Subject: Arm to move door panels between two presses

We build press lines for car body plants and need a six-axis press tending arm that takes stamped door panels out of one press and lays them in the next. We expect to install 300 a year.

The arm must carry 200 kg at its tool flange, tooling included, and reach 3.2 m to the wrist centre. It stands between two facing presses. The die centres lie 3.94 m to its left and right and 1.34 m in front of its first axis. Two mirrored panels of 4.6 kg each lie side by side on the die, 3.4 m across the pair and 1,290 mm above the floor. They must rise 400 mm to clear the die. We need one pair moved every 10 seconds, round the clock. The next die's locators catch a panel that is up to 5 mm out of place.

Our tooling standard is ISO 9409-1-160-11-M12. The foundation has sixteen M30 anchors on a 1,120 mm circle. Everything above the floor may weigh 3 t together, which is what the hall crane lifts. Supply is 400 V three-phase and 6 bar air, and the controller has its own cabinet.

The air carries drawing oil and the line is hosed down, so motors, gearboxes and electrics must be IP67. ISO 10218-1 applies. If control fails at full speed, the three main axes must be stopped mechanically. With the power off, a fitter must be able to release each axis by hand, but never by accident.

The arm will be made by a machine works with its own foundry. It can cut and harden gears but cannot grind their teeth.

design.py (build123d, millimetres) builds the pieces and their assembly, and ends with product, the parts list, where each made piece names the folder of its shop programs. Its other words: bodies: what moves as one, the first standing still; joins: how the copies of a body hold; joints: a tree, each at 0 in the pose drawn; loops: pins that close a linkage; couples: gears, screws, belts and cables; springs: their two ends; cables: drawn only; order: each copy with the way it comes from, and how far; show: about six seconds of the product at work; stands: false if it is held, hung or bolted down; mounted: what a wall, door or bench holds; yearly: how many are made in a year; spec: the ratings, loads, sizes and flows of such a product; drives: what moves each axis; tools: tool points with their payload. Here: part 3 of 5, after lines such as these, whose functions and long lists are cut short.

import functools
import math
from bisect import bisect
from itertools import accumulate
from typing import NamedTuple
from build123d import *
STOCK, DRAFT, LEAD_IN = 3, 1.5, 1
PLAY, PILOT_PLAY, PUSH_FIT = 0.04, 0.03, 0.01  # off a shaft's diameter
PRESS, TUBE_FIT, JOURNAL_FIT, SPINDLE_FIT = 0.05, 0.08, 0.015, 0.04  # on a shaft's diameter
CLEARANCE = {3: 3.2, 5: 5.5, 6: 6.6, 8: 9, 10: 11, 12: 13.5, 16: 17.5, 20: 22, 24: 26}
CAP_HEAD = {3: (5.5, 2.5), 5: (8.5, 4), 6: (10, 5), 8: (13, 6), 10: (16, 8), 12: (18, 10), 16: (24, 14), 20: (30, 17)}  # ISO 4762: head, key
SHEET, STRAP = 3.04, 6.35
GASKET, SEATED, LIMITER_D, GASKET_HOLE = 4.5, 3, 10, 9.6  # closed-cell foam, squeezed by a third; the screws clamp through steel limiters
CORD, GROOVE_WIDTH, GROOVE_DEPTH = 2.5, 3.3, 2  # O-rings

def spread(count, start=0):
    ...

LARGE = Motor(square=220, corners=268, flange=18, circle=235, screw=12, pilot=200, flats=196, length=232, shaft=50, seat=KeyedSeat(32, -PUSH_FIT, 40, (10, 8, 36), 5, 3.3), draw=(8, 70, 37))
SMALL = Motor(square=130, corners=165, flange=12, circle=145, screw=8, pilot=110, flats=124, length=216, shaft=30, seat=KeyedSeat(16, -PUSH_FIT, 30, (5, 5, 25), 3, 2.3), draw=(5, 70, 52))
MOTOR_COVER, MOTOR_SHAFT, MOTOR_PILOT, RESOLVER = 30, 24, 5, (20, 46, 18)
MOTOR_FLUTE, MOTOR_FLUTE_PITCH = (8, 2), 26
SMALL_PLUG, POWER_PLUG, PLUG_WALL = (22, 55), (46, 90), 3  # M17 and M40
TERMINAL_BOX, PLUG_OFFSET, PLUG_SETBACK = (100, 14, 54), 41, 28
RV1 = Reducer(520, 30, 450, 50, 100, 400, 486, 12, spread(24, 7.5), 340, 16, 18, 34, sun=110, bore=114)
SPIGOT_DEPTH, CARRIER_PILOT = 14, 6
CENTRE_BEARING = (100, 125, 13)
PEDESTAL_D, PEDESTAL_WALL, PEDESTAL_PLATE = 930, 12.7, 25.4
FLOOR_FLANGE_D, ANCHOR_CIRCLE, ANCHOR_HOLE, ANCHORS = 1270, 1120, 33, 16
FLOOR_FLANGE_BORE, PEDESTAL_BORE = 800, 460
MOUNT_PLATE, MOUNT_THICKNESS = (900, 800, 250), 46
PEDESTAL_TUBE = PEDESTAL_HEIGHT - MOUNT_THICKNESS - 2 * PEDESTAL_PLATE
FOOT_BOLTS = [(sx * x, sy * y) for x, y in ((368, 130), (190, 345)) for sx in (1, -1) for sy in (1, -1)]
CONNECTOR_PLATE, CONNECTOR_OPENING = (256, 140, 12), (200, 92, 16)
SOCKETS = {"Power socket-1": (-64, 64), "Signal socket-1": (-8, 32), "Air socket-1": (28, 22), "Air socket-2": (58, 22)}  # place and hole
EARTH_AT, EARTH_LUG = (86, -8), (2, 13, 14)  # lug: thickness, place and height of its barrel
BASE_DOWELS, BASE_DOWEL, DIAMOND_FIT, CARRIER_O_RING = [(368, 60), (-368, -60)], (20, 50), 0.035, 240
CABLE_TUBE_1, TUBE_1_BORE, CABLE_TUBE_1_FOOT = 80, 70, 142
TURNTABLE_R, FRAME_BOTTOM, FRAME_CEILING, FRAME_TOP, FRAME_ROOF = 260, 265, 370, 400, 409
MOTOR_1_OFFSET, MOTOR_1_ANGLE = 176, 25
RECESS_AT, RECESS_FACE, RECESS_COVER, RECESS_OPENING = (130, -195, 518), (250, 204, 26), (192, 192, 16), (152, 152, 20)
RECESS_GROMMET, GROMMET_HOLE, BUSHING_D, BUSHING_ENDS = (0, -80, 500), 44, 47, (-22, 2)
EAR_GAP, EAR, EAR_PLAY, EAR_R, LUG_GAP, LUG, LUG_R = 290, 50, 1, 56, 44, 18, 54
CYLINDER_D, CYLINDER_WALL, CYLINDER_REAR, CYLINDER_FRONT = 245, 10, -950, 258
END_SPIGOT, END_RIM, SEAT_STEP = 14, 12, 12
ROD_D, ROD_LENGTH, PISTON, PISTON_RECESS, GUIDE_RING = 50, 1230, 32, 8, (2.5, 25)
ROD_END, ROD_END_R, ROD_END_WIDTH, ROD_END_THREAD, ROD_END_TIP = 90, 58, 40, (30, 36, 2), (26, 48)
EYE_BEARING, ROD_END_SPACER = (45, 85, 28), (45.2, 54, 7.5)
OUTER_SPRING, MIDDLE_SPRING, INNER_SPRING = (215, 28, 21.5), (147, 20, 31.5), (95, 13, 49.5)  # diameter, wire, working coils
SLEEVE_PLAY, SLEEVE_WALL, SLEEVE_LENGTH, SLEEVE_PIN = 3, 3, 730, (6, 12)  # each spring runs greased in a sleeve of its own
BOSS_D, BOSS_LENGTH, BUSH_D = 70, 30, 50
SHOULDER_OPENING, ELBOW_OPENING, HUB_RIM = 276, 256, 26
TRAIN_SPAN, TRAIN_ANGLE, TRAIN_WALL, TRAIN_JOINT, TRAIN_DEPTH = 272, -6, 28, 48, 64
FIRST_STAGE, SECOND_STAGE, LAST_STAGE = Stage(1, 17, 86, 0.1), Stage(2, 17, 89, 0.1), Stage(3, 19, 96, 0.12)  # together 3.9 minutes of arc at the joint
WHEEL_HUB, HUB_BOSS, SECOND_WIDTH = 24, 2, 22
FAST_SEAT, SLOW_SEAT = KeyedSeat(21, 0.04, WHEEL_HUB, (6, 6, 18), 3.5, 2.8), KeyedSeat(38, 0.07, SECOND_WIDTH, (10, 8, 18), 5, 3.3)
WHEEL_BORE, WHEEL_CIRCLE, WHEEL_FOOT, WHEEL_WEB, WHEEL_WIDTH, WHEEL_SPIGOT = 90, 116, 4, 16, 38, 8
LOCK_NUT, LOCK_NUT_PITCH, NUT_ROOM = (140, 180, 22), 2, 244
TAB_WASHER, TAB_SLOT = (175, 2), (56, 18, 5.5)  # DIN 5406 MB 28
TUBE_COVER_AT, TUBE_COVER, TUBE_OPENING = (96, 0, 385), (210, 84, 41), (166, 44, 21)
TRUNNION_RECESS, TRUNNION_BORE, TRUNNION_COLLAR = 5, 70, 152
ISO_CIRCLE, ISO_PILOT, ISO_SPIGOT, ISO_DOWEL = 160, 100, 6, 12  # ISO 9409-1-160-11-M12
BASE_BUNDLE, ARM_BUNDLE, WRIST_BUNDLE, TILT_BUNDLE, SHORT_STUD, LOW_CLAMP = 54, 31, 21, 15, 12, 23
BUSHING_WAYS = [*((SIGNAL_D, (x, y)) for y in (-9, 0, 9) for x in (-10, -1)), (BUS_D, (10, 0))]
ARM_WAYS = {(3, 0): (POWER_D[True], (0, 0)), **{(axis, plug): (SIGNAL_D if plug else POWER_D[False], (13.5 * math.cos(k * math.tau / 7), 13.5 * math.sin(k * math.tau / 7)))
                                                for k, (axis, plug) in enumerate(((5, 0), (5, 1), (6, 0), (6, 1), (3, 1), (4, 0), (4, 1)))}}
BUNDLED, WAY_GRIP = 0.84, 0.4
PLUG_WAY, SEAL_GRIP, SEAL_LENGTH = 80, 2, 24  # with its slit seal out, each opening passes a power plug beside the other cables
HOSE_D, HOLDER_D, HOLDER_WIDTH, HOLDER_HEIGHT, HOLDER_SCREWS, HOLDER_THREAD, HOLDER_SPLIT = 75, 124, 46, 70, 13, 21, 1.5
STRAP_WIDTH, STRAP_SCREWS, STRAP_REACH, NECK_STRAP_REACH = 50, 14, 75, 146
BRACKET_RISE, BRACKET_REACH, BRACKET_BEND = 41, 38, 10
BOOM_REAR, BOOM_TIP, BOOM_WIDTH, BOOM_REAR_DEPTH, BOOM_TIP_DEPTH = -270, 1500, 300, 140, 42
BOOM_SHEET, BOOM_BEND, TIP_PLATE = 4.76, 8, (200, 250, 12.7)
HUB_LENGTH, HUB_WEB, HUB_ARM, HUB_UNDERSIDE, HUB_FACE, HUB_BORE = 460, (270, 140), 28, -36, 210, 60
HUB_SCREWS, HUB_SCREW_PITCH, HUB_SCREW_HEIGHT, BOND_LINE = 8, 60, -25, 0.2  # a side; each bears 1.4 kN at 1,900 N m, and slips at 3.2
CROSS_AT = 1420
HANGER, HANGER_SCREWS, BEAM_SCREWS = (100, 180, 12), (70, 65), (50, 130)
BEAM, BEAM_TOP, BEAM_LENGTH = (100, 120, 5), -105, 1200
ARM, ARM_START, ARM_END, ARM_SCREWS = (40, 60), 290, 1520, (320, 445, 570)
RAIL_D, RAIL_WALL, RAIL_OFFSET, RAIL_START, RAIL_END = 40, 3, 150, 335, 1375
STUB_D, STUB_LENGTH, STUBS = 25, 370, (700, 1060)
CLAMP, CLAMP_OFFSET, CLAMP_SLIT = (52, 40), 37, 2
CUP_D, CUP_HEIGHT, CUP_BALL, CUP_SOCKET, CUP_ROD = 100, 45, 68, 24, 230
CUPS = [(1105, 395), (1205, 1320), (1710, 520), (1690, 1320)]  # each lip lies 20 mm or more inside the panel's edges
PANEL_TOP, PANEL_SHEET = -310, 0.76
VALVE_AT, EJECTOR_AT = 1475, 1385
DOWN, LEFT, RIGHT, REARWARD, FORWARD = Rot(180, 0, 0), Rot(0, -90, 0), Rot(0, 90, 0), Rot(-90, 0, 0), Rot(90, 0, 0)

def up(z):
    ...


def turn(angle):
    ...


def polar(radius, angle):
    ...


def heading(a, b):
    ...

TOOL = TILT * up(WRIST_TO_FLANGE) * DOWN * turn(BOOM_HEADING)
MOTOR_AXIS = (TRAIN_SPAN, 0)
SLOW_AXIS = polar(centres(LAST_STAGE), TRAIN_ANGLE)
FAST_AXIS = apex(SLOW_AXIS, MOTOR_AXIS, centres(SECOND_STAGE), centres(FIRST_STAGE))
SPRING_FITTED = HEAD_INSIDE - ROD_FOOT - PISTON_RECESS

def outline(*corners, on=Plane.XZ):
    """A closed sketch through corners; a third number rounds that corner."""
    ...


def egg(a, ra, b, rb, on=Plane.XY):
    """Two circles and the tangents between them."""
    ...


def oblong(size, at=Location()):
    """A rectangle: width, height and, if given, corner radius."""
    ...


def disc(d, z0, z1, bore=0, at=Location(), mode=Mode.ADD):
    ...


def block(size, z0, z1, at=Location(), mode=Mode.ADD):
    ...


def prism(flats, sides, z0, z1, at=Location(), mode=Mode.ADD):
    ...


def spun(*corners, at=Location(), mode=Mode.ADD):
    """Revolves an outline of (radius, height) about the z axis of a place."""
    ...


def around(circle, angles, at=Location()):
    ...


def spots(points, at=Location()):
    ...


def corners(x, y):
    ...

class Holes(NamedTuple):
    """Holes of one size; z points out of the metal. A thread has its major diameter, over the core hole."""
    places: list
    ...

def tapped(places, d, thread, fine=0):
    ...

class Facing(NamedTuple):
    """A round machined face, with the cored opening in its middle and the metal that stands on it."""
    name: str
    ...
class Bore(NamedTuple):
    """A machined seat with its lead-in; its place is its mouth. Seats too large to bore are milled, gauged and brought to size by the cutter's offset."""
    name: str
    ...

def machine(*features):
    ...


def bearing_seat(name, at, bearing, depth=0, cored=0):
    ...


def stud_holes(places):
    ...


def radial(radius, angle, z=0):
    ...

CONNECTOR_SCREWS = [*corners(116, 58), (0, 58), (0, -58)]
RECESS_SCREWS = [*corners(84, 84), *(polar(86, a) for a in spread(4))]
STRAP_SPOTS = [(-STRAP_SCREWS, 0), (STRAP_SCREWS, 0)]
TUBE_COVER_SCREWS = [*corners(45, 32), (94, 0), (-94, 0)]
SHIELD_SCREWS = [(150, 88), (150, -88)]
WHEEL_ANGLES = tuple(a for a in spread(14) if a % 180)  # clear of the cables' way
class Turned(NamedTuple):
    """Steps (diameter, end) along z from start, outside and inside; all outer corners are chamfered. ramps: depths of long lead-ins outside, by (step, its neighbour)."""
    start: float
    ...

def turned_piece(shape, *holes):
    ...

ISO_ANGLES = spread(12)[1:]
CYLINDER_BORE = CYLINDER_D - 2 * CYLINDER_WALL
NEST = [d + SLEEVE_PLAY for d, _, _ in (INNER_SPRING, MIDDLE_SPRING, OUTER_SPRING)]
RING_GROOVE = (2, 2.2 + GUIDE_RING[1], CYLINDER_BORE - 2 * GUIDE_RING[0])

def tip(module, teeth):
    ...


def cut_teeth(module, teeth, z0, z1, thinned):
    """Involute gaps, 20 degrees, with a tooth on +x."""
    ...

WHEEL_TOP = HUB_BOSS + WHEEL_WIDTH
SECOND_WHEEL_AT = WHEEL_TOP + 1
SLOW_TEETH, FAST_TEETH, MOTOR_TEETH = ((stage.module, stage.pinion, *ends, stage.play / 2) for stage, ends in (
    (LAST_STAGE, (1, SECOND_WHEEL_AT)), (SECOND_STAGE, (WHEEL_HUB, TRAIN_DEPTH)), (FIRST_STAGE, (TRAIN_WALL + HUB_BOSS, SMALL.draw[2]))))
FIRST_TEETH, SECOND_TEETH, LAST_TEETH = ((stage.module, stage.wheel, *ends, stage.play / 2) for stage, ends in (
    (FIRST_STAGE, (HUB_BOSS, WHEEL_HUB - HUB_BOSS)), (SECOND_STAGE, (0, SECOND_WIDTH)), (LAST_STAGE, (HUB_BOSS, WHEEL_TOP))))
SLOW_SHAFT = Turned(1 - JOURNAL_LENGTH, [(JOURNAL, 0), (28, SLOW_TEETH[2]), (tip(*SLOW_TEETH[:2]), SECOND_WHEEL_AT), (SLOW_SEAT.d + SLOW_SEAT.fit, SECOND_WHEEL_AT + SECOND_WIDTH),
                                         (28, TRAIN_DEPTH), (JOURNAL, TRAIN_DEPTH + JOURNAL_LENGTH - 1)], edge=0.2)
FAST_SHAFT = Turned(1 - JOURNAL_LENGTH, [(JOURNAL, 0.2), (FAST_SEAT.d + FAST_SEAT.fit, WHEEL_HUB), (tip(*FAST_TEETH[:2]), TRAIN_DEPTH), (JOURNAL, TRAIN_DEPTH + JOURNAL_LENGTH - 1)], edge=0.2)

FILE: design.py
MOTOR_PINION = Turned(MOTOR_SHAFT - SMALL.seat.length, [(SMALL.seat.d + SMALL.seat.fit, MOTOR_SHAFT - 1.5), (14.4, MOTOR_TEETH[2]), (tip(*MOTOR_TEETH[:2]), MOTOR_TEETH[3])], edge=0.3)
PINION_HOLE = Holes([up(MOTOR_TEETH[3])], CLEARANCE[SMALL.draw[0]], MOTOR_TEETH[3] - MOTOR_PINION.start + 1)
OUTPUT_WHEEL = Turned(HUB_BOSS, [(tip(*LAST_TEETH[:2]), WHEEL_TOP)], [(TRUNNION_COLLAR + 8, WHEEL_FOOT), (WHEEL_BORE, WHEEL_FOOT + WHEEL_WEB), (256, WHEEL_TOP)])
WHEEL_HOLES = [Holes(around(WHEEL_CIRCLE, WHEEL_ANGLES, up(WHEEL_FOOT + WHEEL_WEB)), CLEARANCE[12], WHEEL_WEB + 1)]
FIRST_WHEEL = Turned(0, [(30, HUB_BOSS), (tip(*FIRST_TEETH[:2]), WHEEL_HUB - HUB_BOSS), (30, WHEEL_HUB)], [(FAST_SEAT.d, FAST_SEAT.length)])
SECOND_WHEEL = Turned(0, [(tip(*SECOND_TEETH[:2]), SECOND_WIDTH)], [(SLOW_SEAT.d, SLOW_SEAT.length)])


def key_place(seat, z):
    """The floor of the key's seat in a shaft, for a hub that starts at this height."""
    return radial(seat.d / 2 - seat.in_shaft, 0, z + seat.length / 2)


def motor_key(m):
    return key_place(m.seat, MOTOR_SHAFT - m.seat.length)


SLOW_KEY, FAST_KEY = key_place(SLOW_SEAT, SECOND_WHEEL_AT), key_place(FAST_SEAT, 0)


def key_outline(seat, at=Location()):
    with BuildSketch(Plane(at)) as sketch:
        SlotOverall(seat.key[2], seat.key[0])
    return sketch.sketch


def countershaft(blank, teeth, seat, key_at):
    with BuildPart() as shaft:
        revolve(blank.profile())
        cut_teeth(*teeth)
        extrude(key_outline(seat, key_at), seat.key[1], mode=Mode.SUBTRACT)
    return shaft.part


def keyed_wheel(blank, teeth, seat):
    top = seat.d / 2 + seat.in_hub
    with BuildPart() as wheel:
        revolve(blank.profile())
        block((top, seat.key[0]), 0, seat.length, Pos(top / 2, 0), Mode.SUBTRACT)
        cut_teeth(*teeth)
    return wheel.part


def make_slow_shaft():
    return countershaft(SLOW_SHAFT, SLOW_TEETH, SLOW_SEAT, SLOW_KEY)


def make_fast_shaft():
    return countershaft(FAST_SHAFT, FAST_TEETH, FAST_SEAT, FAST_KEY)


def make_first_wheel():
    return keyed_wheel(FIRST_WHEEL, FIRST_TEETH, FAST_SEAT)


def make_second_wheel():
    return keyed_wheel(SECOND_WHEEL, SECOND_TEETH, SLOW_SEAT)


def make_motor_pinion():
    with BuildPart() as pinion:
        revolve(MOTOR_PINION.profile())
        cut_teeth(*MOTOR_TEETH)
        extrude(key_outline(SMALL.seat, motor_key(SMALL)), SMALL.seat.key[1], mode=Mode.SUBTRACT)
        machine(PINION_HOLE)
    return pinion.part


def make_output_wheel():
    with BuildPart() as wheel:
        revolve(OUTPUT_WHEEL.profile())
        machine(*WHEEL_HOLES)
        cut_teeth(*LAST_TEETH)
    return wheel.part


def meshed(wheel_axis, wheel_turn, stage, axis):
    """The angle at which a pinion's gap meets the wheel's tooth."""
    way = heading(wheel_axis, axis)
    return way + 180 + (180 + (way - wheel_turn) * stage.wheel) / stage.pinion

def train(at, wheel_turn):
    """Places of the output wheel, the slow and the fast shaft, and the motor's pinion."""
    slow = meshed((0, 0), wheel_turn, LAST_STAGE, SLOW_AXIS)
    fast = meshed(SLOW_AXIS, slow, SECOND_STAGE, FAST_AXIS)
    motor = meshed(FAST_AXIS, fast, FIRST_STAGE, MOTOR_AXIS)
    return [at * Pos(*axis) * turn(angle) for axis, angle in (((0, 0), wheel_turn), (SLOW_AXIS, slow), (FAST_AXIS, fast), ((*MOTOR_AXIS, -TRAIN_WALL), motor))]


# ---- Balancer
BOSSES = [side * up(EAR_GAP / 2 - EAR_PLAY) for side in (LEFT, RIGHT)]
LID = up(CYLINDER_REAR) * DOWN
CYLINDER_CUTS = [Facing("hole of the boss", side * up(CYLINDER_D / 2 - 2 * CYLINDER_WALL), BOSS_D, stock=2 * CYLINDER_WALL) for side in (LEFT, RIGHT)]
# The rod end is tightened on to its shoulder, against a pin spanner in the rod, and locked by a set screw on its tip.
ROD_LOCK, ROD_SPANNER = (radial(ROD_D / 2, angle, ROD_LENGTH - ROD_END_TIP[1] + 5) for angle in (90, 270))
ROD_HOLES = [tapped([DOWN], 20, 32), Holes([up(ROD_LENGTH)], ROD_END_THREAD[0], ROD_END_TIP[1] + 4, ROD_END_THREAD[1] + 2, fine=ROD_END_THREAD[2]),
             Holes([ROD_LOCK], 8, 18, 15), Holes([ROD_SPANNER], 8, 7)]
EYE = up(ROD_END) * RIGHT
STUD_SHAPE = Turned(-ROD_END_TIP[1], [(ROD_END_TIP[0], -ROD_END_THREAD[1]), (ROD_END_THREAD[0], 0), (ROD_END_WIDTH, 1)], edge=1)
STUD_RELIEF = (-5, 0, ROD_END_THREAD[0] - 3)
EYE_CUTS = [bearing_seat("eye", EYE * up(ROD_END_WIDTH / 2), EYE_BEARING, (ROD_END_WIDTH + EYE_BEARING[2]) / 2),
            Bore("shoulder", EYE * DOWN * up(ROD_END_WIDTH / 2), EYE_BEARING[1] - 7, (ROD_END_WIDTH - EYE_BEARING[2]) / 2 + 1)]


def bar(d, length, bore=0, holes=()):
    with BuildPart() as piece:
        disc(d, 0, length, bore)
        machine(*holes)
    return piece.part


def make_balancer_tube():
    with BuildPart() as tube:
        disc(CYLINDER_D, CYLINDER_REAR, CYLINDER_FRONT, CYLINDER_BORE)
        machine(*CYLINDER_CUTS)
    return tube.part


def make_piston_rod():
    return bar(ROD_D, ROD_LENGTH, holes=ROD_HOLES)


def rod_end_outline(foot=0, at=EYE):
    """The eye and its shank, down to this height."""
    with BuildSketch(Plane(at)) as sketch:
        Circle(ROD_END_R)
        Rectangle(ROD_END - foot, ROD_D, align=(Align.MIN, Align.CENTER))
        fillet(sketch.vertices().filter_by_position(Axis.X, ROD_D / 2, ROD_END_R), 30)
    return sketch.sketch


def make_rod_end():
    with BuildPart() as end:
        extrude(rod_end_outline(), ROD_END_WIDTH / 2, both=True)
        revolve(STUD_SHAPE.profile())
        disc(ROD_D, *STUD_RELIEF, mode=Mode.SUBTRACT)
        machine(*EYE_CUTS)
    return end.part


def sleeve_holes(bore):
    return Holes([radial(bore / 2 + SLEEVE_WALL, angle, SEAT_STEP / 2) for angle in spread(3)], CLEARANCE[SLEEVE_PIN[0]], SLEEVE_WALL + 1)


def spring_sleeve(bore, *holes):
    return bar(bore + 2 * SLEEVE_WALL, SLEEVE_LENGTH, bore, holes)


def make_inner_sleeve():
    return spring_sleeve(NEST[0], sleeve_holes(NEST[0]))


def make_middle_sleeve():
    return spring_sleeve(NEST[1], sleeve_holes(NEST[1]))


def make_outer_sleeve():
    return spring_sleeve(NEST[2])


def coil(d, wire, _):
    return bar(d, SPRING_FITTED, d - 2 * wire)


def make_outer_spring():
    return coil(*OUTER_SPRING)


def make_middle_spring():
    return coil(*MIDDLE_SPRING)


def make_inner_spring():
    return coil(*INNER_SPRING)


# ---- Flat pieces
def plate(size, thickness, *holes):
    """A round plate (diameter) or an oblong one (width, height, radius), with sets of holes (diameter, places)."""
    with BuildPart() as piece:
        with BuildSketch():
            add(oblong(size)) if isinstance(size, tuple) else Circle(size / 2)
            for d, places in holes:
                with Locations(*places):
                    RectangleRounded(*d, mode=Mode.SUBTRACT) if isinstance(d, tuple) else Circle(d / 2, mode=Mode.SUBTRACT)
        extrude(amount=thickness)
    return piece.part


CENTRE = [(0, 0)]
SOCKET_SCREWS = [(x, side * (d / 2 + 9)) for x, d in SOCKETS.values() for side in (1, -1)]
CONNECTOR_SHEET = 6.35
BOARD, BOARD_AT, BOARD_SCREWS, BOARD_THICKNESS = (134, 106, 3), -16, corners(60, 46), 1.6
STANDOFF_D, STANDOFF_LENGTH, STANDOFF_THREAD, SPACER = 5.4, 16, 8, (3, 5.5, 25, 6)
BUTTONS, BUTTON_D, BUTTON_HOLE, BUTTON_TIP = [(18 * (k - 2.5), 30) for k in range(6)], 10, 13, 3
BATTERY, BATTERY_AT, BATTERY_FLANGE = (72, 22, 4), 57, 5
MOTOR_PLUGS, BOARD_PLUG = [(x, y) for y in (16, 0, -16) for x in (-44, -14)], 6
SIGNAL_PLUG, LINK_PLUG, BATTERY_PLUG = (18, 12), (58, 4), (40, -40)
BATTERY_SCREWS = [(-44, BATTERY_AT), (44, BATTERY_AT)]
GUARD, GUARD_SLOT, GUARD_SCREWS, GUARD_AT = (144, 34, 6), (112, 20, 9), [(-64, 0), (64, 0)], BOARD_AT - BUTTONS[0][1]
COVER_THREADS = BATTERY_SCREWS + [(x, GUARD_AT) for x, _ in GUARD_SCREWS]
MOUNT_DOWELS = Holes(spots(BASE_DOWELS, up(MOUNT_THICKNESS)), BASE_DOWEL[0], BASE_DOWEL[1] / 2, reamed=True)
HOLDER_SPOTS = [(HOLDER_SCREWS, HOLDER_SCREWS), (-HOLDER_SCREWS, -HOLDER_SCREWS)]


def make_floor_flange():
    return plate(FLOOR_FLANGE_D, PEDESTAL_PLATE, (FLOOR_FLANGE_BORE, CENTRE), (ANCHOR_HOLE, [polar(ANCHOR_CIRCLE / 2, a) for a in spread(ANCHORS)]))


def make_pedestal_tube():
    return bar(PEDESTAL_D, PEDESTAL_TUBE, PEDESTAL_D - 2 * PEDESTAL_WALL)


def make_pedestal_cap():
    return plate(PEDESTAL_D, PEDESTAL_PLATE, (PEDESTAL_BORE - 40, CENTRE))


def make_mounting_plate():
    with BuildPart() as piece:
        add(plate(MOUNT_PLATE, MOUNT_THICKNESS, (PEDESTAL_BORE, CENTRE), (24, FOOT_BOLTS)))
        machine(MOUNT_DOWELS)
    return piece.part


def make_connector_plate():
    return plate(CONNECTOR_PLATE, CONNECTOR_SHEET, (CLEARANCE[6], CONNECTOR_SCREWS), (5, SOCKET_SCREWS), (6, [EARTH_AT]), *[(d + 0.5, [(x, 0)]) for x, d in SOCKETS.values()])


def make_connector_gasket():
    return plate(CONNECTOR_PLATE, GASKET, (GASKET_HOLE, CONNECTOR_SCREWS), (CONNECTOR_OPENING, CENTRE))


def make_recess_cover():
    return plate(RECESS_COVER, SHEET, (CLEARANCE[6], RECESS_SCREWS), (STANDOFF_D, [(x, BOARD_AT - y) for x, y in BOARD_SCREWS]),
                 (BUTTON_HOLE, [(x, BOARD_AT - y) for x, y in BUTTONS]), (BATTERY, [(0, BATTERY_AT)]), (3, COVER_THREADS))


def make_recess_gasket():
    return plate(RECESS_COVER, GASKET, (GASKET_HOLE, RECESS_SCREWS), (RECESS_OPENING, CENTRE))


def make_brake_release_board():
    return plate(BOARD, BOARD_THICKNESS, (CLEARANCE[3], BOARD_SCREWS))


def make_measurement_board():
    return plate(BOARD, BOARD_THICKNESS, (CLEARANCE[3], BOARD_SCREWS))


def hub_cover(opening):
    return plate(opening + 2 * HUB_RIM, SHEET, (PLUG_WAY, CENTRE), (CLEARANCE[6], [polar((opening + HUB_RIM) / 2, a) for a in spread(6, 30)]))


def make_shoulder_cover():
    return hub_cover(SHOULDER_OPENING)


def make_elbow_cover():
    return hub_cover(ELBOW_OPENING)


def make_tube_cover():
    return plate(TUBE_COVER, SHEET, (CLEARANCE[6], TUBE_COVER_SCREWS))


def make_tube_gasket():
    return plate(TUBE_COVER, GASKET, (GASKET_HOLE, TUBE_COVER_SCREWS), (TUBE_OPENING, CENTRE))


def make_button_guard():
    """Stands higher than the brake release buttons"""
    return plate(GUARD, STRAP, (GUARD_SLOT, CENTRE), (CLEARANCE[3], GUARD_SCREWS))


def make_heat_shield():
    """Keeps the cables of motor 6 off motor 5"""
    x, y = SHIELD_SCREWS[0]
    with BuildPart() as shield:
        extrude(outline((x - 16, -y - 14, 8), (x + 24, -y - 14, 8), (316, -54, 12), (316, 54, 12), (x + 24, y + 14, 8), (x - 16, y + 14, 8), on=Plane.XY), SHEET)
        machine(Holes(spots(SHIELD_SCREWS, up(SHEET)), CLEARANCE[8], SHEET), Holes(spots(corners(30, 14), Pos(190, 0, SHEET)), 6, SHEET))
    return shield.part


def strap(reach):
    with BuildPart() as piece:
        block((reach + STRAP_WIDTH + 2, STRAP_WIDTH, 8), 0, STRAP, Pos(reach / 2 - 1, 0))
        machine(Holes(spots(STRAP_SPOTS, up(STRAP)) + spots(HOLDER_SPOTS, Pos(reach, 0, STRAP)), CLEARANCE[8], STRAP))
    return piece.part


def make_hose_strap():
    return strap(STRAP_REACH)


def make_neck_strap():
    return strap(NECK_STRAP_REACH)


BRACKET_SHELF = Pos(0, BRACKET_RISE, BRACKET_REACH) * REARWARD
BRACKET_FOOT, BRACKET_END = -20, BRACKET_REACH + HOLDER_WIDTH / 2 + 2
BRACKET_HOLES = Holes(spots(STRAP_SPOTS, up(STRAP)) + spots(HOLDER_SPOTS, BRACKET_SHELF), CLEARANCE[8], STRAP + 1)


def make_elbow_bracket():
    with BuildPart() as bracket:
        side = outline((BRACKET_FOOT, 0), (BRACKET_RISE, 0, BRACKET_BEND + STRAP), (BRACKET_RISE, BRACKET_END), (BRACKET_RISE - STRAP, BRACKET_END), (BRACKET_RISE - STRAP, STRAP, BRACKET_BEND), (BRACKET_FOOT, STRAP), on=Plane.YZ)
        extrude(side, STRAP_WIDTH / 2, both=True)
        machine(BRACKET_HOLES)
    return bracket.part


BOOM_SLOPE = math.degrees(math.atan2(BOOM_REAR_DEPTH - BOOM_TIP_DEPTH, BOOM_TIP - BOOM_REAR))
BOOM_INSIDE = BOOM_WIDTH - 2 * BOOM_SHEET
FLOOR_LENGTH, FLOOR_HATCH = BOOM_TIP - BOOM_REAR, 210
FLOOR = Pos(BOOM_REAR, 0, -BOOM_REAR_DEPTH) * Rot(0, -BOOM_SLOPE, 0) * Pos(FLOOR_LENGTH / 2, 0, 0)
FLOOR_WINDOW = (CROSS_AT - FLOOR.position.X) / math.cos(math.radians(BOOM_SLOPE))
FLOOR_OUTLET, AIR_OUTLETS = (FLOOR_WINDOW - 140, 60), [(FLOOR_WINDOW - 105, y) for y in (112, -112)]
END_SHEET, END_HEIGHT = 9.53, BOOM_REAR_DEPTH - 2 * BOOM_SHEET - 1
BOOM_END = Pos(BOOM_REAR + END_SHEET + 4, 0, -BOOM_SHEET - END_HEIGHT / 2) * LEFT
NOSE_HEIGHT = BOOM_TIP_DEPTH - 2 * BOOM_SHEET
BOOM_NOSE = Pos(BOOM_TIP - BOOM_SHEET - 1, 0, -BOOM_SHEET - NOSE_HEIGHT / 2) * RIGHT
INLET_SCREWS = corners(40, 40)
TIP_UNDERSIDE = -BOOM_SHEET - TIP_PLATE[2]
TIP = Pos(BOOM_TIP - TIP_PLATE[0] / 2 - 6, 0, TIP_UNDERSIDE)
TIP_SCREWS = [(CROSS_AT + x, y) for x in (-HANGER_SCREWS[0] / 2, HANGER_SCREWS[0] / 2) for y in (-HANGER_SCREWS[1], 0, HANGER_SCREWS[1])]
SHELL_HOLES = [(HUB_FACE + 1, CENTRE), (CLEARANCE[10], TIP_SCREWS)]
HUB_WIDTH, HUB_REBATE = BOOM_INSIDE - 2 * BOND_LINE, BOOM_BEND + 1
SIDE_SPOTS = [Pos(HUB_SCREW_PITCH * (k - (HUB_SCREWS - 1) / 2), 0, HUB_SCREW_HEIGHT) * side for side in (REARWARD, FORWARD) for k in range(HUB_SCREWS)]
SIDE_HOLES = Holes([at * up(BOOM_WIDTH / 2) for at in SIDE_SPOTS], CLEARANCE[8], BOOM_SHEET + 1)
HUB_THREADS = tapped([at * up(HUB_WIDTH / 2) for at in SIDE_SPOTS], 8, 18)
HUB_HOLES = [Holes(around(ISO_CIRCLE, ISO_ANGLES), CLEARANCE[12], 1 - HUB_UNDERSIDE), Holes(around(ISO_CIRCLE, [0]), ISO_DOWEL, 1 - HUB_UNDERSIDE, reamed=True)]


def make_boom_shell():
    out, inner, low = BOOM_WIDTH / 2, BOOM_INSIDE / 2, -BOOM_REAR_DEPTH
    with BuildPart() as shell:
        channel = outline((-out, low), (-inner, low), (-inner, -BOOM_SHEET, BOOM_BEND), (inner, -BOOM_SHEET, BOOM_BEND), (inner, low), (out, low),
                          (out, 0, BOOM_BEND + BOOM_SHEET), (-out, 0, BOOM_BEND + BOOM_SHEET), on=Plane.YZ.offset(BOOM_REAR))
        extrude(channel, BOOM_TIP - BOOM_REAR, dir=(1, 0, 0))
        extrude(outline((BOOM_REAR, low), (BOOM_TIP, low), (BOOM_TIP, -BOOM_TIP_DEPTH)), BOOM_WIDTH, both=True, mode=Mode.SUBTRACT)
        machine(SIDE_HOLES, *[Holes(spots(places), d, BOOM_SHEET) for d, places in SHELL_HOLES])
    return shell.part


def make_boom_floor():
    return plate((FLOOR_LENGTH, BOOM_INSIDE), BOOM_SHEET, (FLOOR_HATCH, [(-BOOM_REAR - FLOOR_LENGTH / 2, 0)]), (50, [FLOOR_OUTLET]),
                 ((HANGER[0] + 4, HANGER[1] + 4, HANGER[2] + 2), [(FLOOR_WINDOW, 0)]), ((50, 22, 10), AIR_OUTLETS))


def make_boom_end():
    return plate((END_HEIGHT, HUB_WIDTH, BOOM_BEND + 1), END_SHEET, (60, CENTRE), (6, INLET_SCREWS))


def make_boom_nose():
    return plate((NOSE_HEIGHT, BOOM_INSIDE, BOOM_BEND + 1), BOOM_SHEET)


def hub_outline():
    """A web round the flange, with four arms along the boom's sides."""
    x, y = HUB_LENGTH / 2, HUB_WIDTH / 2
    quarter = [(HUB_WEB[0] / 2, HUB_WEB[1] / 2, 40), (x, y - HUB_ARM, 4), (x, y, 4)]
    end = [(a, -b, r) for a, b, r in quarter[::-1]] + quarter
    return outline(*end, *[(-a, -b, r) for a, b, r in end], on=Plane.XY.offset(HUB_UNDERSIDE))


def make_boom_hub():
    """One unwelded insert, which leads the flange's moment straight into the boom's sides; the shell lies on it"""
    pilot = (ISO_PILOT - PLAY) / 2
    with BuildPart() as hub:
        extrude(hub_outline(), -BOOM_SHEET - HUB_UNDERSIDE, dir=(0, 0, 1))
        for side in (1, -1):
            block((HUB_LENGTH, 2 * HUB_REBATE), -BOOM_SHEET - HUB_REBATE, 0, Pos(0, side * HUB_WIDTH / 2), Mode.SUBTRACT)
        disc(HUB_FACE, -BOOM_SHEET, 0)
        spun((0, 0), (pilot, 0), (pilot, ISO_SPIGOT - LEAD_IN), (pilot - LEAD_IN, ISO_SPIGOT), (0, ISO_SPIGOT))
        disc(HUB_BORE, HUB_UNDERSIDE, ISO_SPIGOT, mode=Mode.SUBTRACT)
        machine(HUB_THREADS, *HUB_HOLES)
    return hub.part


def make_tip_plate():
    return plate((*TIP_PLATE[:2], 10), TIP_PLATE[2], (CLEARANCE[10], [(x - TIP.position.X, y) for x, y in TIP_SCREWS]))


# ---- Tooling; x counts from the cross beam, but from the flange's axis for the cups and the panel
CROSS = TOOL * Pos(CROSS_AT, 0, 0)
WINGS = [CROSS, CROSS * turn(180)]
ARM_TOP = BEAM_TOP - BEAM[2]
ARM_MIDDLE, ARM_BOTTOM = ARM_TOP - ARM[1] / 2, ARM_TOP - ARM[1]
RAIL_HEIGHT = ARM_MIDDLE + CLAMP_OFFSET
BEAM_SPOTS = corners(BEAM_SCREWS[0] / 2, BEAM_SCREWS[1] / 2)
HANGER_HOLES = [tapped(spots(TIP_SCREWS, Pos(-CROSS_AT, 0, TIP_UNDERSIDE)), 10, 26), tapped(spots(BEAM_SPOTS, up(BEAM_TOP) * DOWN), 12, 28)]
BEAM_INLET = Pos(-BEAM[0] / 2, FLOOR_OUTLET[1], BEAM_TOP - 45) * LEFT
BEAM_HOLES = [
    Holes(spots(BEAM_SPOTS, up(BEAM_TOP)), CLEARANCE[12], BEAM[2] + 1),
    Holes(spots(BEAM_SPOTS, up(BEAM_TOP - BEAM[1]) * DOWN), 24, BEAM[2] + 1),  # for the key
    Holes(spots([(0, side * y) for side in (1, -1) for y in ARM_SCREWS], up(BEAM_TOP)), CLEARANCE[10], BEAM[2] + 1),
    Holes([BEAM_INLET], 40, BEAM[2] + 1),
]
VALVE, EJECTOR = (Pos(-ARM[0] / 2, y, ARM_MIDDLE) * LEFT for y in (VALVE_AT, EJECTOR_AT))
MANIFOLD = Pos(0, EJECTOR_AT, ARM_BOTTOM) * DOWN
BLOCK_SCREWS, MANIFOLD_SCREWS, BLOCK_HEIGHT = [(0, -22), (0, 22)], [(0, -45), (0, 45)], 48
VALVE_BLOCK, EJECTOR_BLOCK, BLOCK_UNDERSIDE = (76, 70, 3), (92, 76, 6), -29
CLIPS, CLIP_HEIGHT, LINE_D = [Pos(0, y, ARM_TOP) for y in (640, 1000, 1240)], 60, 46
ARM_HOLES = {
    "beam": tapped([Pos(0, y, ARM_TOP) for y in ARM_SCREWS], 10, 24),
    "stubs": Holes([Pos(ARM[0] / 2, y, ARM_MIDDLE) * RIGHT for y in STUBS], STUB_D + 0.03, ARM[0] + 1, reamed=True),
    "set screws": Holes([Pos(0, y, ARM_TOP) for y in STUBS], 8, 24, 21),
    "blocks": tapped(spots(BLOCK_SCREWS, VALVE) + spots(BLOCK_SCREWS, EJECTOR) + spots(MANIFOLD_SCREWS, MANIFOLD), 6, 15),
    "clips": stud_holes(CLIPS),
}
RAIL_EAR, ROD_EAR = RAIL_D / 2 + 9, -CLAMP_OFFSET - STUB_D / 2 - 9
CLAMP_TOP, CLAMP_BOTTOM = RAIL_EAR + 9, ROD_EAR - 9
CLAMP_SCREWS = [Pos(CLAMP[0] / 2, 0, RAIL_EAR) * RIGHT, Pos(0, CLAMP[1] / 2, ROD_EAR) * REARWARD]
CLAMP_HOLES = [[Holes([at], 8, width + 5, width + 3), Holes([at], CLEARANCE[8], (width - CLAMP_SLIT) / 2 + 0.5)] for at, width in zip(CLAMP_SCREWS, CLAMP)]
CUP_ROD_HOLES = [tapped([DOWN], 10, 20)]


def make_hanger():
    with BuildPart() as hanger:
        block(HANGER, BEAM_TOP, TIP_UNDERSIDE)
        machine(*HANGER_HOLES)
    return hanger.part


def make_cross_beam():
    w, h, wall = BEAM
    with BuildPart() as beam:
        with BuildSketch(Plane.XZ), Locations((0, BEAM_TOP - h / 2)):
            Rectangle(w, h)
            Rectangle(w - 2 * wall, h - 2 * wall, mode=Mode.SUBTRACT)
        extrude(amount=BEAM_LENGTH / 2, both=True)
        machine(*BEAM_HOLES)
    return beam.part


def make_tooling_arm():
    with BuildPart() as arm:
        block(ARM, ARM_START, ARM_END, up(ARM_MIDDLE) * REARWARD)
        machine(*ARM_HOLES.values())
    return arm.part


def make_rail():
    return bar(RAIL_D, RAIL_END - RAIL_START, RAIL_D - 2 * RAIL_WALL)


def make_stub():
    return bar(STUB_D, STUB_LENGTH)


def make_cup_rod():
    return bar(STUB_D, CUP_ROD, holes=CUP_ROD_HOLES)


def make_cross_clamp():
    with BuildPart() as clamp:
        block(CLAMP, CLAMP_BOTTOM, CLAMP_TOP)
        disc(RAIL_D, -CLAMP[1], CLAMP[1], at=REARWARD, mode=Mode.SUBTRACT)
        disc(STUB_D, -CLAMP[0], CLAMP[0], at=up(-CLAMP_OFFSET) * RIGHT, mode=Mode.SUBTRACT)
        block((CLAMP_SLIT, CLAMP[1]), 0, CLAMP_TOP, mode=Mode.SUBTRACT)
        block((CLAMP[0], CLAMP_SLIT), CLAMP_BOTTOM, -CLAMP_OFFSET, mode=Mode.SUBTRACT)
        machine(*CLAMP_HOLES[0], *CLAMP_HOLES[1])
    return clamp.part


def cup_clamp(x, y):
    """The place of the clamp whose rod points at the cup's ball."""
    side = 1 if x > CROSS_AT else -1
    rail, ball = (CROSS_AT + side * RAIL_OFFSET, RAIL_HEIGHT), (x, PANEL_TOP + CUP_BALL)
    a, b = polar(1, heading(rail, ball) - side * math.degrees(math.asin(CLAMP_OFFSET / math.dist(rail, ball))))
    return Location(Plane((rail[0], y, rail[1]), x_dir=(a, 0, b), z_dir=(side * b, 0, -side * a)))


CUP_SPOTS = [(x, side * y) for side in (1, -1) for x, y in CUPS]
CUP_CLAMPS = [TOOL * cup_clamp(*spot) for spot in CUP_SPOTS]
CUP_BALLS = [Location(Plane((TOOL * Pos(*spot, PANEL_TOP + CUP_BALL)).position, z_dir=-Plane(clamp).x_dir)) for spot, clamp in zip(CUP_SPOTS, CUP_CLAMPS)]
CUP_STEMS = [TOOL * Pos(x, y, PANEL_TOP + CUP_BALL) * turn(180 * (x < CROSS_AT)) for x, y in CUP_SPOTS]
RAILS = [CROSS * Pos(x, 0, RAIL_HEIGHT) * way * up(RAIL_START) for way in (REARWARD, FORWARD) for x in (-RAIL_OFFSET, RAIL_OFFSET)]
RAIL_ENDS = [at * end for at in RAILS for end in (DOWN, up(RAIL_END - RAIL_START))]
STUB_CLAMPS = [CROSS * Pos(x, side * y, RAIL_HEIGHT) * turn(180 * (x < 0)) for side in (1, -1) for x in (-RAIL_OFFSET, RAIL_OFFSET) for y in STUBS]


def make_panel():
    """The blank of a door's inner panel, without its draw"""
    with BuildPart() as panel:
        extrude(outline((835, 275, 10), (1790, 440, 40), (1812, 1586, 10), (952, 1700, 10), on=Plane.XY), PANEL_SHEET)
        extrude(outline((1290, 1260, 40), (1610, 1240, 40), (1560, 1480, 60), (1270, 1500, 60), on=Plane.XY), PANEL_SHEET, mode=Mode.SUBTRACT)
        extrude(outline((1140, 560, 60), (1600, 620, 80), (1620, 1040, 80), (1220, 1000, 60), on=Plane.XY), PANEL_SHEET, mode=Mode.SUBTRACT)
    return panel.part


# ---- Standard parts
@functools.cache
def screw(d, length):
    head, key = CAP_HEAD[d]
    with BuildPart() as piece:
        spun((0, -length), (d / 2 - 0.5, -length), (d / 2, 0.5 - length), (d / 2, 0), (head / 2, 0), (head / 2, 0.9 * d), (head / 2 - 0.1 * d, d), (0, d))
        prism(key, 6, 0.45 * d, d, mode=Mode.SUBTRACT)
    return piece.part


@functools.cache
def grub(d, length):
    with BuildPart() as piece:
        spun((0, -length), (d / 2 - 0.6, -length), (d / 2, 0.6 - length), (d / 2, 0), (0, 0))
        prism(d / 2, 6, -3.9, 0, mode=Mode.SUBTRACT)
    return piece.part


def make_foot_bolt():
    with BuildPart() as bolt:
        disc(24, -90, 0)
        prism(36, 6, 0, 15)
    return bolt.part


@functools.cache
def dowel(d, length):
    return turned_piece(Turned(0, [(d, length)], edge=d / 10))


@functools.cache
def ring(bore, d, width):
    return bar(d, width, bore)


@functools.cache
def lip_seal(bore, d, width):
    a, b = bore / 2, d / 2
    with BuildPart() as seal:
        spun((a + 1, 0), (b, 0), (b, width), (b - 2, width), (b - 2, 2), (a + 3, 2), (a + 3, width - 1), (a, width - 1), (a, width - 3))
    return seal.part


@functools.cache
def o_ring(bore):
    with BuildPart() as cord:
        Torus((bore + CORD) / 2, CORD / 2)
    return cord.part


@functools.cache
def bearing_cone(bore, d, width):
    """The inner ring with its rolling elements."""
    a, t = bore / 2, (d - bore) / 2
    with BuildPart() as cone:
        spun((a + 0.6, 0), (a + 0.4 * t, 0), (a + 0.4 * t, 0.15 * width), (a + 0.68 * t, 0.15 * width), (a + 0.68 * t, 0.85 * width),
             (a + 0.4 * t, 0.85 * width), (a + 0.4 * t, width), (a + 0.6, width), (a, width - 0.6), (a, 0.6))
    return cone.part


@functools.cache
def bearing_cup(bore, d, width):
    b, t, gap = d / 2, (d - bore) / 2, PLAY / 2
    with BuildPart() as cup:
        spun((b - 0.6, 0), (b, 0.6), (b, width - 0.6), (b - 0.6, width), (b - 0.4 * t, width), (b - 0.4 * t, 0.85 * width + gap),
             (b - 0.32 * t + gap, 0.85 * width + gap), (b - 0.32 * t + gap, 0.15 * width - gap), (b - 0.4 * t, 0.15 * width - gap), (b - 0.4 * t, 0))
    return cup.part


@functools.cache
def taper_cone(bore, d, width):
    """The inner ring of a tapered bearing with its rollers; z = 0 is its back face."""
    a, t = bore / 2, (d - bore) / 2
    with BuildPart() as cone:
        spun((a + 0.6, 0), (a + 0.45 * t, 0), (a + 0.45 * t, 0.2 * width), (a + 0.8 * t, 0.2 * width), (a + 0.6 * t, width), (a + 0.6, width), (a, width - 0.6), (a, 0.6))
    return cone.part


@functools.cache
def taper_cup(bore, d, width):
    b, t, gap = d / 2, (d - bore) / 2, PLAY / 2
    with BuildPart() as cup:
        spun((b - 0.2 * t + gap, 0.2 * width), (b, 0.2 * width), (b, width - 0.6), (b - 0.6, width), (b - 0.4 * t + gap, width))
    return cup.part


def make_tab_washer():
    """With its inner tab, and the outer one that is bent into the nut; the other outer tabs are left off"""
    (d, thickness), r = TAB_WASHER, LOCK_NUT[0] / 2
    with BuildPart() as washer:
        disc(d, 0, thickness, 2 * r + 0.2)
        block((10, TAB_SLOT[1] - 2), 0, thickness, Pos(r, 0))
        block((thickness, 12), 0, 12, Pos(d / 2 - thickness, 0))
    return washer.part


def make_lock_nut():
    bore, d, width = LOCK_NUT
    with BuildPart() as nut:
        spun((bore / 2, 0), (bore / 2 + 10, 0), (d / 2, 4), (d / 2, width), (bore / 2, width))
        for angle in spread(4):
            block((12, 14), 0, width, turn(angle) * Pos(d / 2, 0), Mode.SUBTRACT)
    return nut.part


@functools.cache
def parallel_key(seat):
    with BuildPart() as key:
        extrude(key_outline(seat), seat.key[1])
    return key.part


def cable_ways(ways, z0, z1):
    for d, spot in ways.values():
        disc(d - WAY_GRIP, z0, z1, at=Pos(*spot), mode=Mode.SUBTRACT)


def make_hub_grommet():
    r, neck = PLUG_WAY / 2, (PLUG_WAY + SEAL_GRIP) / 2
    with BuildPart() as grommet:
        spun((0, -6), (r - 1, -6), (r + 3, 0), (neck, 0), (neck, SHEET), (r + 5, SHEET), (r + 3, SHEET + 4), (0, SHEET + 4))
        cable_ways(ARM_WAYS, -6, SHEET + 4)
    return grommet.part


def hood_bushing(ways):
    with BuildPart() as bushing:
        disc(PLUG_WAY + SEAL_GRIP, 0, SEAL_LENGTH)
        cable_ways(ways, 0, SEAL_LENGTH)
    return bushing.part


# ---- Servo motors
def motor_sizes(m):
    """Radius of the room and of the air gap; the ends of stator, brake and rear shield; the bearings' size."""
    rear = MOTOR_COVER - m.length
    return m.flats / 2 - 6, round(m.flats * 0.3), (rear + 62, -34), (rear + 20, rear + 52), rear, (m.shaft, m.shaft + 27, 15)


@functools.cache
def motor_housing(m):
    room, _, _, _, rear, (_, seat, width) = motor_sizes(m)
    with BuildPart() as housing:
        prism(m.flats, 8, rear, -m.flange)
        fillet(housing.edges().filter_by(Axis.Z), m.flats / 4)
        if m == LARGE:
            with BuildSketch(Plane.XY.offset(rear)), PolarLocations(m.flats / 2, 8), GridLocations(0, MOTOR_FLUTE_PITCH, 1, 2):
                Rectangle(2 * MOTOR_FLUTE[1], MOTOR_FLUTE[0])
            extrude(amount=-m.flange - rear, mode=Mode.SUBTRACT)
        block((m.square, m.square), -m.flange, 0)
        disc(m.corners, rear, 0, mode=Mode.INTERSECT)
        disc(m.pilot - PILOT_PLAY, 0, MOTOR_PILOT)
        r = m.shaft / 2
        spun((0, MOTOR_PILOT), (r + 0.2, MOTOR_PILOT), (r + 0.2, -7), (seat / 2, -7), (seat / 2, -7 - width), (room, -7 - width),
             (room, rear + 5 + width), (seat / 2, rear + 5 + width), (seat / 2, rear + 5), (r + 1, rear + 5), (r + 1, rear), (0, rear), mode=Mode.SUBTRACT)
        disc(m.pilot + 6 + 2 * GROOVE_WIDTH, -GROOVE_DEPTH, 0, m.pilot + 6, mode=Mode.SUBTRACT)
        for place in around(m.circle, spread(4, 45)):
            disc(CLEARANCE[m.screw], -m.flange, 0, at=place, mode=Mode.SUBTRACT)
    return housing.part


@functools.cache
def motor_stator(m):
    room, gap, (z0, z1), *_ = motor_sizes(m)
    with BuildPart() as stator:
        spun((gap, z0 + 8), (gap + 4, z0 + 8), (gap + 4, z0 - 6, 4), (room - 6, z0 - 6, 4), (room - 6, z0 + 8), (room, z0 + 8),
             (room, z1 - 8), (room - 6, z1 - 8), (room - 6, z1 + 6, 4), (gap + 4, z1 + 6, 4), (gap + 4, z1 - 8), (gap, z1 - 8))
    return stator.part


@functools.cache
def motor_rotor(m):
    _, gap, (z0, z1), _, rear, _ = motor_sizes(m)
    floor, top = MOTOR_SHAFT - m.seat.length, m.seat.d / 2 + m.seat.in_hub
    with BuildPart() as rotor:
        disc(m.shaft - PLAY, rear + 1, MOTOR_SHAFT)
        disc(RESOLVER[0] - 1, rear - RESOLVER[2], rear + 1)
        disc(2 * gap - 2, z0 + 8, z1 - 8)
        disc(m.seat.d, floor, MOTOR_SHAFT, mode=Mode.SUBTRACT)
        block((top, m.seat.key[0]), floor, MOTOR_SHAFT, Pos(top / 2, 0), Mode.SUBTRACT)
        disc(m.draw[0], floor - 3 * m.draw[0], floor, mode=Mode.SUBTRACT)
    return rotor.part


@functools.cache
def motor_brake(m):
    """Coil body, armature, friction disc and end plate."""
    room, _, _, (z0, z1), _, _ = motor_sizes(m)
    r, out = m.shaft / 2 + 0.5, room - 4
    with BuildPart() as brake:
        spun((r, z0), (out, z0), (out, z1 - 9), (out - 8, z1 - 9), (out - 8, z1 - 4), (out, z1 - 4), (out, z1), (r, z1))
    return brake.part


@functools.cache
def motor_resolver(m):
    with BuildPart() as resolver:
        disc(RESOLVER[1], -RESOLVER[2], 0, RESOLVER[0], up(MOTOR_COVER - m.length))
    return resolver.part


def motor_sockets(m):
    """Places of the power and the resolver plug: on a large motor's terminal box, or on either side of a small motor's resolver cap."""
    if m == LARGE:
        return [Pos(x, -m.flats / 2 - TERMINAL_BOX[1], TERMINAL_BOX[2] / 2 - m.length) * FORWARD for x in (22, -34)]
    return [Pos(side * PLUG_OFFSET, PLUG_SETBACK, SMALL_PLUG[0] / 2 - m.length) * FORWARD for side in (1, -1)]


def plug_sizes(m):
    return POWER_PLUG if m == LARGE else SMALL_PLUG, SMALL_PLUG


def motor_bearings(m):
    *_, rear, (_, _, width) = motor_sizes(m)
    return [up(-7 - width), up(rear + 5)]

@functools.cache
def motor_cover(m):
    end = up(-m.length)
    with BuildPart() as cover:
        prism(m.flats + 4, 8, -m.length, MOTOR_COVER - m.length)
        fillet(cover.edges().filter_by(Axis.Z), m.flats / 4)
        chamfer(cover.faces().sort_by(Axis.Z)[0].edges(), 2.5)
        if m == LARGE:
            block((*TERMINAL_BOX[:2], 3), 0, TERMINAL_BOX[2], end * Pos(0, -(m.flats + TERMINAL_BOX[1]) / 2))
            for place in around(m.flats - 20, spread(4, 45), end):  # heads of its screws
                disc(12, 0, 4, 10, place, Mode.SUBTRACT)
                prism(5, 6, 0, 3, place, Mode.SUBTRACT)
        else:
            block((2 * m.flats, m.flats), 0, MOTOR_COVER - 3, end * Pos(0, PLUG_SETBACK - m.flats / 2), Mode.SUBTRACT)
            spun((0, 0), (RESOLVER[1] / 2 + 4, 0, 4), (RESOLVER[1] / 2 + 4, MOTOR_COVER), (0, MOTOR_COVER), at=end)
        disc(RESOLVER[1], MOTOR_COVER - RESOLVER[2], MOTOR_COVER, at=end, mode=Mode.SUBTRACT)
        disc(RESOLVER[1] - 8, 8, MOTOR_COVER, at=end, mode=Mode.SUBTRACT)
        for socket, (d, _) in zip(motor_sockets(m), plug_sizes(m)):
            disc(d - 2 * PLUG_WALL, 0, 10, at=socket)
    return cover.part


@functools.cache
def round_plug(d, length):
    """Coupling nut, body and cable gland."""
    r, bore = d / 2, d / 2 - PLUG_WALL
    with BuildPart() as plug:
        spun((bore, 0), (r, 0), (r, 0.35 * length), (r - 1, 0.37 * length), (r - 1, 0.75 * length), (bore, 0.8 * length), (bore, length), (0, length), (0, 12), (bore, 12))
    return plug.part


# ---- Cycloidal reducers; z = 0 is the face of the case's flange
def level(r, share):
    return -r.back + share * (r.back + r.out)


def crank_sizes(r):
    """Radius of the cranks' circle, of a planet, and of the hole through the middle."""
    middle = r.bore / 2 or r.sun / 2 + 2
    circle = (r.out_d / 2 - 2 + r.sun / 2) / 2
    return circle, circle - r.sun / 2 - 0.3, middle


def main_bearing(r):
    return 0.88 * r.out_d + PLAY, r.out_d + 0.4, level(r, 0.34) - level(r, 0.2)


def main_bearings(r):
    return [up(level(r, share)) for share in (0.2, 0.62)]


@functools.cache
def reducer_case(r):
    bore = main_bearing(r)[1]
    with BuildPart() as case:
        spun((bore / 2, -r.back), (r.spigot / 2 - 6, -r.back), (r.spigot / 2 - 6, 2 - SPIGOT_DEPTH), (r.spigot / 2 - 1, 2 - SPIGOT_DEPTH), ((r.spigot - PILOT_PLAY) / 2, 3 - SPIGOT_DEPTH),
             ((r.spigot - PILOT_PLAY) / 2, GROOVE_DEPTH), (r.spigot / 2 + GROOVE_WIDTH + LEAD_IN / 2, GROOVE_DEPTH), (r.spigot / 2 + GROOVE_WIDTH + LEAD_IN / 2, 0), (r.flange_d / 2, 0), (r.flange_d / 2, r.flange),
             (r.spigot / 2, r.flange), (r.spigot / 2, r.out - 14), (bore / 2, r.out - 14))
        with BuildSketch(Plane.XY.offset(level(r, 0.34))), PolarLocations(bore / 2, 40):
            Circle(r.out_d / 80)
        extrude(amount=level(r, 0.62) - level(r, 0.34))
        if r.bore:
            disc(bore, -r.back, 3 - r.back, r.sun + 1)
        with BuildSketch(), Locations(*around(r.case_circle, r.case_angles)):
            Circle(CLEARANCE[r.case_screw] / 2)
        extrude(amount=r.flange, mode=Mode.SUBTRACT)
    return case.part


@functools.cache
def reducer_carrier(r):
    circle, _, middle = crank_sizes(r)
    with BuildPart() as carrier:
        disc(0.88 * r.out_d, level(r, 0.18), level(r, 0.34), 2 * middle)
        disc(r.out_d - 2, level(r, 0.18), level(r, 0.2) - PLAY, 2 * middle)
        disc(0.88 * r.out_d, level(r, 0.62), r.out, r.bore)
        disc(r.out_d - PILOT_PLAY, level(r, 0.76) + PLAY, r.out, r.bore)
        chamfer(carrier.faces().sort_by(Axis.Z)[-1].outer_wire().edges(), LEAD_IN)
        for place in around(2 * circle, spread(3, 60)):
            disc(0.16 * r.out_d, level(r, 0.34), level(r, 0.62), at=place)
        for place in around(2 * circle, spread(3)):
            disc(0.1 * r.out_d, -r.back, level(r, 0.7), at=place, mode=Mode.SUBTRACT)
        if r.bore:
            disc(CENTRE_BEARING[1], 0, CENTRE_BEARING[2], at=up(level(r, 0.18)), mode=Mode.SUBTRACT)
        with BuildSketch(Plane.XY.offset(r.out)), PolarLocations(r.out_circle / 2, r.out_count):
            Circle(r.out_screw / 2)
        extrude(amount=-r.out_thread, mode=Mode.SUBTRACT)
    return carrier.part


@functools.cache
def reducer_cycloids(r):
    """Three planets on their cranks, and the two discs that these swing."""
    circle, planet, middle = crank_sizes(r)
    throw = r.out_d / 200
    with BuildPart() as stage:
        for side, low, high in ((1, 0.36, 0.47), (-1, 0.49, 0.6)):
            with BuildSketch(Plane.XY.offset(level(r, low))), Locations((side * throw, 0)):
                Circle(0.48 * r.out_d)
                Circle(middle + 2 * throw, mode=Mode.SUBTRACT)
                with PolarLocations(circle, 3, 60):
                    Circle(0.08 * r.out_d + 2 * throw, mode=Mode.SUBTRACT)
            extrude(amount=level(r, high) - level(r, low))
        for place in around(2 * circle, spread(3)):
            disc(0.1 * r.out_d, level(r, 0.03), level(r, 0.7), at=place)
            disc(2 * min(planet, 0.86 * circle), level(r, 0.03), level(r, 0.15), at=place)
    return stage.part


def stem_gear(m, d, z0, z1):
    """A gear on a stem whose shank is keyed into a motor's shaft; the draw screw passes through it."""
    screw_d, _, head = m.draw
    foot, top = MOTOR_SHAFT - m.seat.length, max(z1, head)
    with BuildPart() as gear:
        revolve(Turned(foot, [(m.seat.d + m.seat.fit, MOTOR_SHAFT + 0.5), (m.seat.d + 3, z0), (d, top)]).profile())
        extrude(key_outline(m.seat, motor_key(m)), m.seat.key[1], mode=Mode.SUBTRACT)
        disc(CLEARANCE[screw_d], foot, head, mode=Mode.SUBTRACT)
        disc(CAP_HEAD[screw_d][0] + 2, head, top + 1, mode=Mode.SUBTRACT)
    return gear.part


def input_gear(r, m, distance):
    """The sun gear, for a motor whose face lies this far behind the reducer's."""
    circle, planet, _ = crank_sizes(r)
    return stem_gear(m, 2 * (circle - min(planet, 0.86 * circle) - 0.3), distance + level(r, 0.01), distance + level(r, 0.16))


CENTRE_WHEEL, CENTRE_WHEEL_LEVELS = 296, (-RV1.back - 28, -RV1.back - 3)
CENTRE_JOURNALS = [level(RV1, 0.18), FRAME_BOTTOM - FRAME_CEILING - CENTRE_BEARING[2]]


def make_centre_gear():
    (d, _, width), (lower, upper), bore = CENTRE_BEARING, CENTRE_JOURNALS, CABLE_TUBE_1 + 6
    with BuildPart() as gear:
        disc(d - PLAY, upper, lower + width, bore)
        disc(RV1.sun, upper + width + PLAY, lower - PLAY, bore)
        disc(CENTRE_WHEEL, *CENTRE_WHEEL_LEVELS, bore)
    return gear.part


def make_offset_pinion():
    return stem_gear(LARGE, 2 * MOTOR_1_OFFSET - CENTRE_WHEEL - 0.6, *(FRAME_TOP - FRAME_BOTTOM + z for z in CENTRE_WHEEL_LEVELS))


# ---- Bought fittings
@functools.cache
def socket(d):
    with BuildPart() as piece:
        block((d + 4, d + 30, 6), 0, 4)
        disc(d, -CONNECTOR_SHEET - 14, 30)
        disc(d - 8, 12, 30, mode=Mode.SUBTRACT)
        block((4, 4), 12, 30, Pos(d / 2 - 4, 0))
        machine(Holes(around(d + 18, (90, 270), up(4)), CLEARANCE[5], 4))
    return piece.part


def make_button():
    with BuildPart() as button:
        block((12, 12), -8, 0)
        disc(BUTTON_D, -STANDOFF_LENGTH - BUTTON_TIP, -8)
    return button.part


def make_button_boot():
    inside, neck = BUTTON_D / 2 + 0.2, BUTTON_HOLE / 2 + 0.25
    with BuildPart() as boot:
        spun((inside, -SHEET - 1.5), (neck + 0.5, -SHEET - 1.5), (neck + 0.5, -SHEET), (neck, -SHEET), (neck, 0), (8, 0), (8, 1.5), (6, BUTTON_TIP + 1.2),
             (0, BUTTON_TIP + 1.2), (0, BUTTON_TIP), (inside, BUTTON_TIP))
    return boot.part


def make_standoff():
    with BuildPart() as standoff:
        disc(STANDOFF_D + PRESS, -STANDOFF_LENGTH, 0)
        disc(3, -STANDOFF_THREAD, 0, mode=Mode.SUBTRACT)
    return standoff.part


def make_recess_bushing():
    with BuildPart() as bushing:
        disc(BUSHING_D, *BUSHING_ENDS)
        for d, (x, y) in BUSHING_WAYS:
            disc(d, *BUSHING_ENDS, at=Pos(x, -y), mode=Mode.SUBTRACT)
    return bushing.part


def make_earth_lug():
    thickness, reach, height = EARTH_LUG
    with BuildPart() as lug:
        extrude(egg((0, 0), 6, (0, reach), 3.5), thickness, dir=(0, 0, 1))
        disc(6, 0, height, at=Pos(0, reach))
        disc(6.4, 0, thickness, mode=Mode.SUBTRACT)
    return lug.part


def make_guide_ring():
    with BuildPart() as band:
        disc(CYLINDER_BORE - 2 * PLAY, 0, GUIDE_RING[1], RING_GROOVE[2])
        block((20, 4), 0, GUIDE_RING[1], Pos(CYLINDER_BORE / 2, 0), Mode.SUBTRACT)
    return band.part


def make_diamond_pin():
    """A dowel with a p6 shank, whose upper half bears only across x."""
    d, length = BASE_DOWEL
    with BuildPart() as pin:
        add([dowel(d, length), dowel(d + DIAMOND_FIT, length / 2)])
        for side in (1, -1):
            extrude(outline((-side * 0.1 * d, d), (side * d, d), (side * d, -d), (-side * 0.1 * d, -d), (side * 0.35 * d, 0), on=Plane.XY.offset(length / 2)), length, dir=(0, 0, 1), mode=Mode.SUBTRACT)
    return pin.part


@functools.cache
def stud_damper(d, height):
    with BuildPart() as damper:
        spun((0, -SHORT_STUD), (4, -SHORT_STUD), (4, 0), (d / 2, 0), (d / 2, height, 2), (0, height))
    return damper.part


@functools.cache
def hexagon_spacer(d, flats, length, stud):
    with BuildPart() as spacer:
        prism(flats, 6, 0, length)
        disc(d, -stud, 0)
        disc(d, length - stud - 2, length, mode=Mode.SUBTRACT)
    return spacer.part


def make_battery():
    with BuildPart() as battery:
        block((BATTERY[0] + 30, BATTERY[1] + 8, 6), 0, BATTERY_FLANGE)
        block((BATTERY[0] - 1, BATTERY[1] - 1, BATTERY[2]), -50, 7)
        machine(Holes(spots(BATTERY_SCREWS, Pos(0, -BATTERY_AT, BATTERY_FLANGE)), CLEARANCE[3], BATTERY_FLANGE))
    return battery.part


GUIDE_LENGTH, GUIDE_D, HOSE_WAY = 310, 96, HOSE_D + 3
RETRACTOR_BORE, RETRACTOR_END, RETRACTOR_COLLAR, RETRACTOR_STROKE = 89, 10, 24, 220
HOSE_AXIS = up(HOLDER_HEIGHT) * LEFT


def make_guide_sleeve():
    """The retractor's case; its spring pushes the collar, and the conduit in it, back against the rear end."""
    with BuildPart() as sleeve:
        spun((HOSE_WAY / 2, -HOLDER_WIDTH / 2), (GUIDE_D / 2, -HOLDER_WIDTH / 2), (GUIDE_D / 2, GUIDE_LENGTH, 6), (HOSE_WAY / 2, GUIDE_LENGTH))
        disc(RETRACTOR_BORE, RETRACTOR_END - HOLDER_WIDTH / 2, GUIDE_LENGTH - RETRACTOR_END, mode=Mode.SUBTRACT)
    return sleeve.part


def hose_holder(bore):
    """A ring on a foot, hinged on one side, and split and screwed on the other."""
    r, w = HOLDER_D / 2, HOLDER_WIDTH / 2
    with BuildPart() as holder:
        spun((0, -w), (r, -w, 10), (r, w, 10), (0, w), at=HOSE_AXIS)
        block((HOLDER_WIDTH - 2, HOLDER_WIDTH - 2, 5), 0, 26)
        for side in (1, -1):
            disc(18, -12, 12, at=HOSE_AXIS * Pos(0, side * r))
        head = Pos(0, r + 3, HOLDER_HEIGHT)
        disc(10, 0, 15, at=head)
        prism(5, 6, 12, 15, head, Mode.SUBTRACT)
        block((HOLDER_SPLIT, r - 4), -w, w, HOSE_AXIS * Pos(0, r / 2), Mode.SUBTRACT)
        disc(bore, -w, w, at=HOSE_AXIS, mode=Mode.SUBTRACT)
        for place in spots(corners(HOLDER_SCREWS, HOLDER_SCREWS)):
            disc(8, 0, HOLDER_THREAD, at=place, mode=Mode.SUBTRACT)
    return holder.part


INLET_FLANGE, INLET_LENGTH = 8, 34


def make_hose_inlet():
    with BuildPart() as inlet:
        block((100, 100, 10), 0, INLET_FLANGE)
        disc(HOSE_D + 17, INLET_FLANGE, INLET_LENGTH, HOSE_WAY)
        machine(Holes([up(INLET_FLANGE)], 60, INLET_FLANGE), Holes(spots(INLET_SCREWS, up(INLET_FLANGE)), CLEARANCE[6], INLET_FLANGE))
    return inlet.part


def make_valve_block():
    with BuildPart() as valves:
        block(VALVE_BLOCK, 0, BLOCK_HEIGHT, Pos(BLOCK_UNDERSIDE + VALVE_BLOCK[0] / 2, 0))
        for y in (-18, 18):
            block((22, 24, 3), 6, 40, Pos(56, y))
        machine(Holes(spots(BLOCK_SCREWS, up(BLOCK_HEIGHT)), CLEARANCE[6], BLOCK_HEIGHT))
    return valves.part
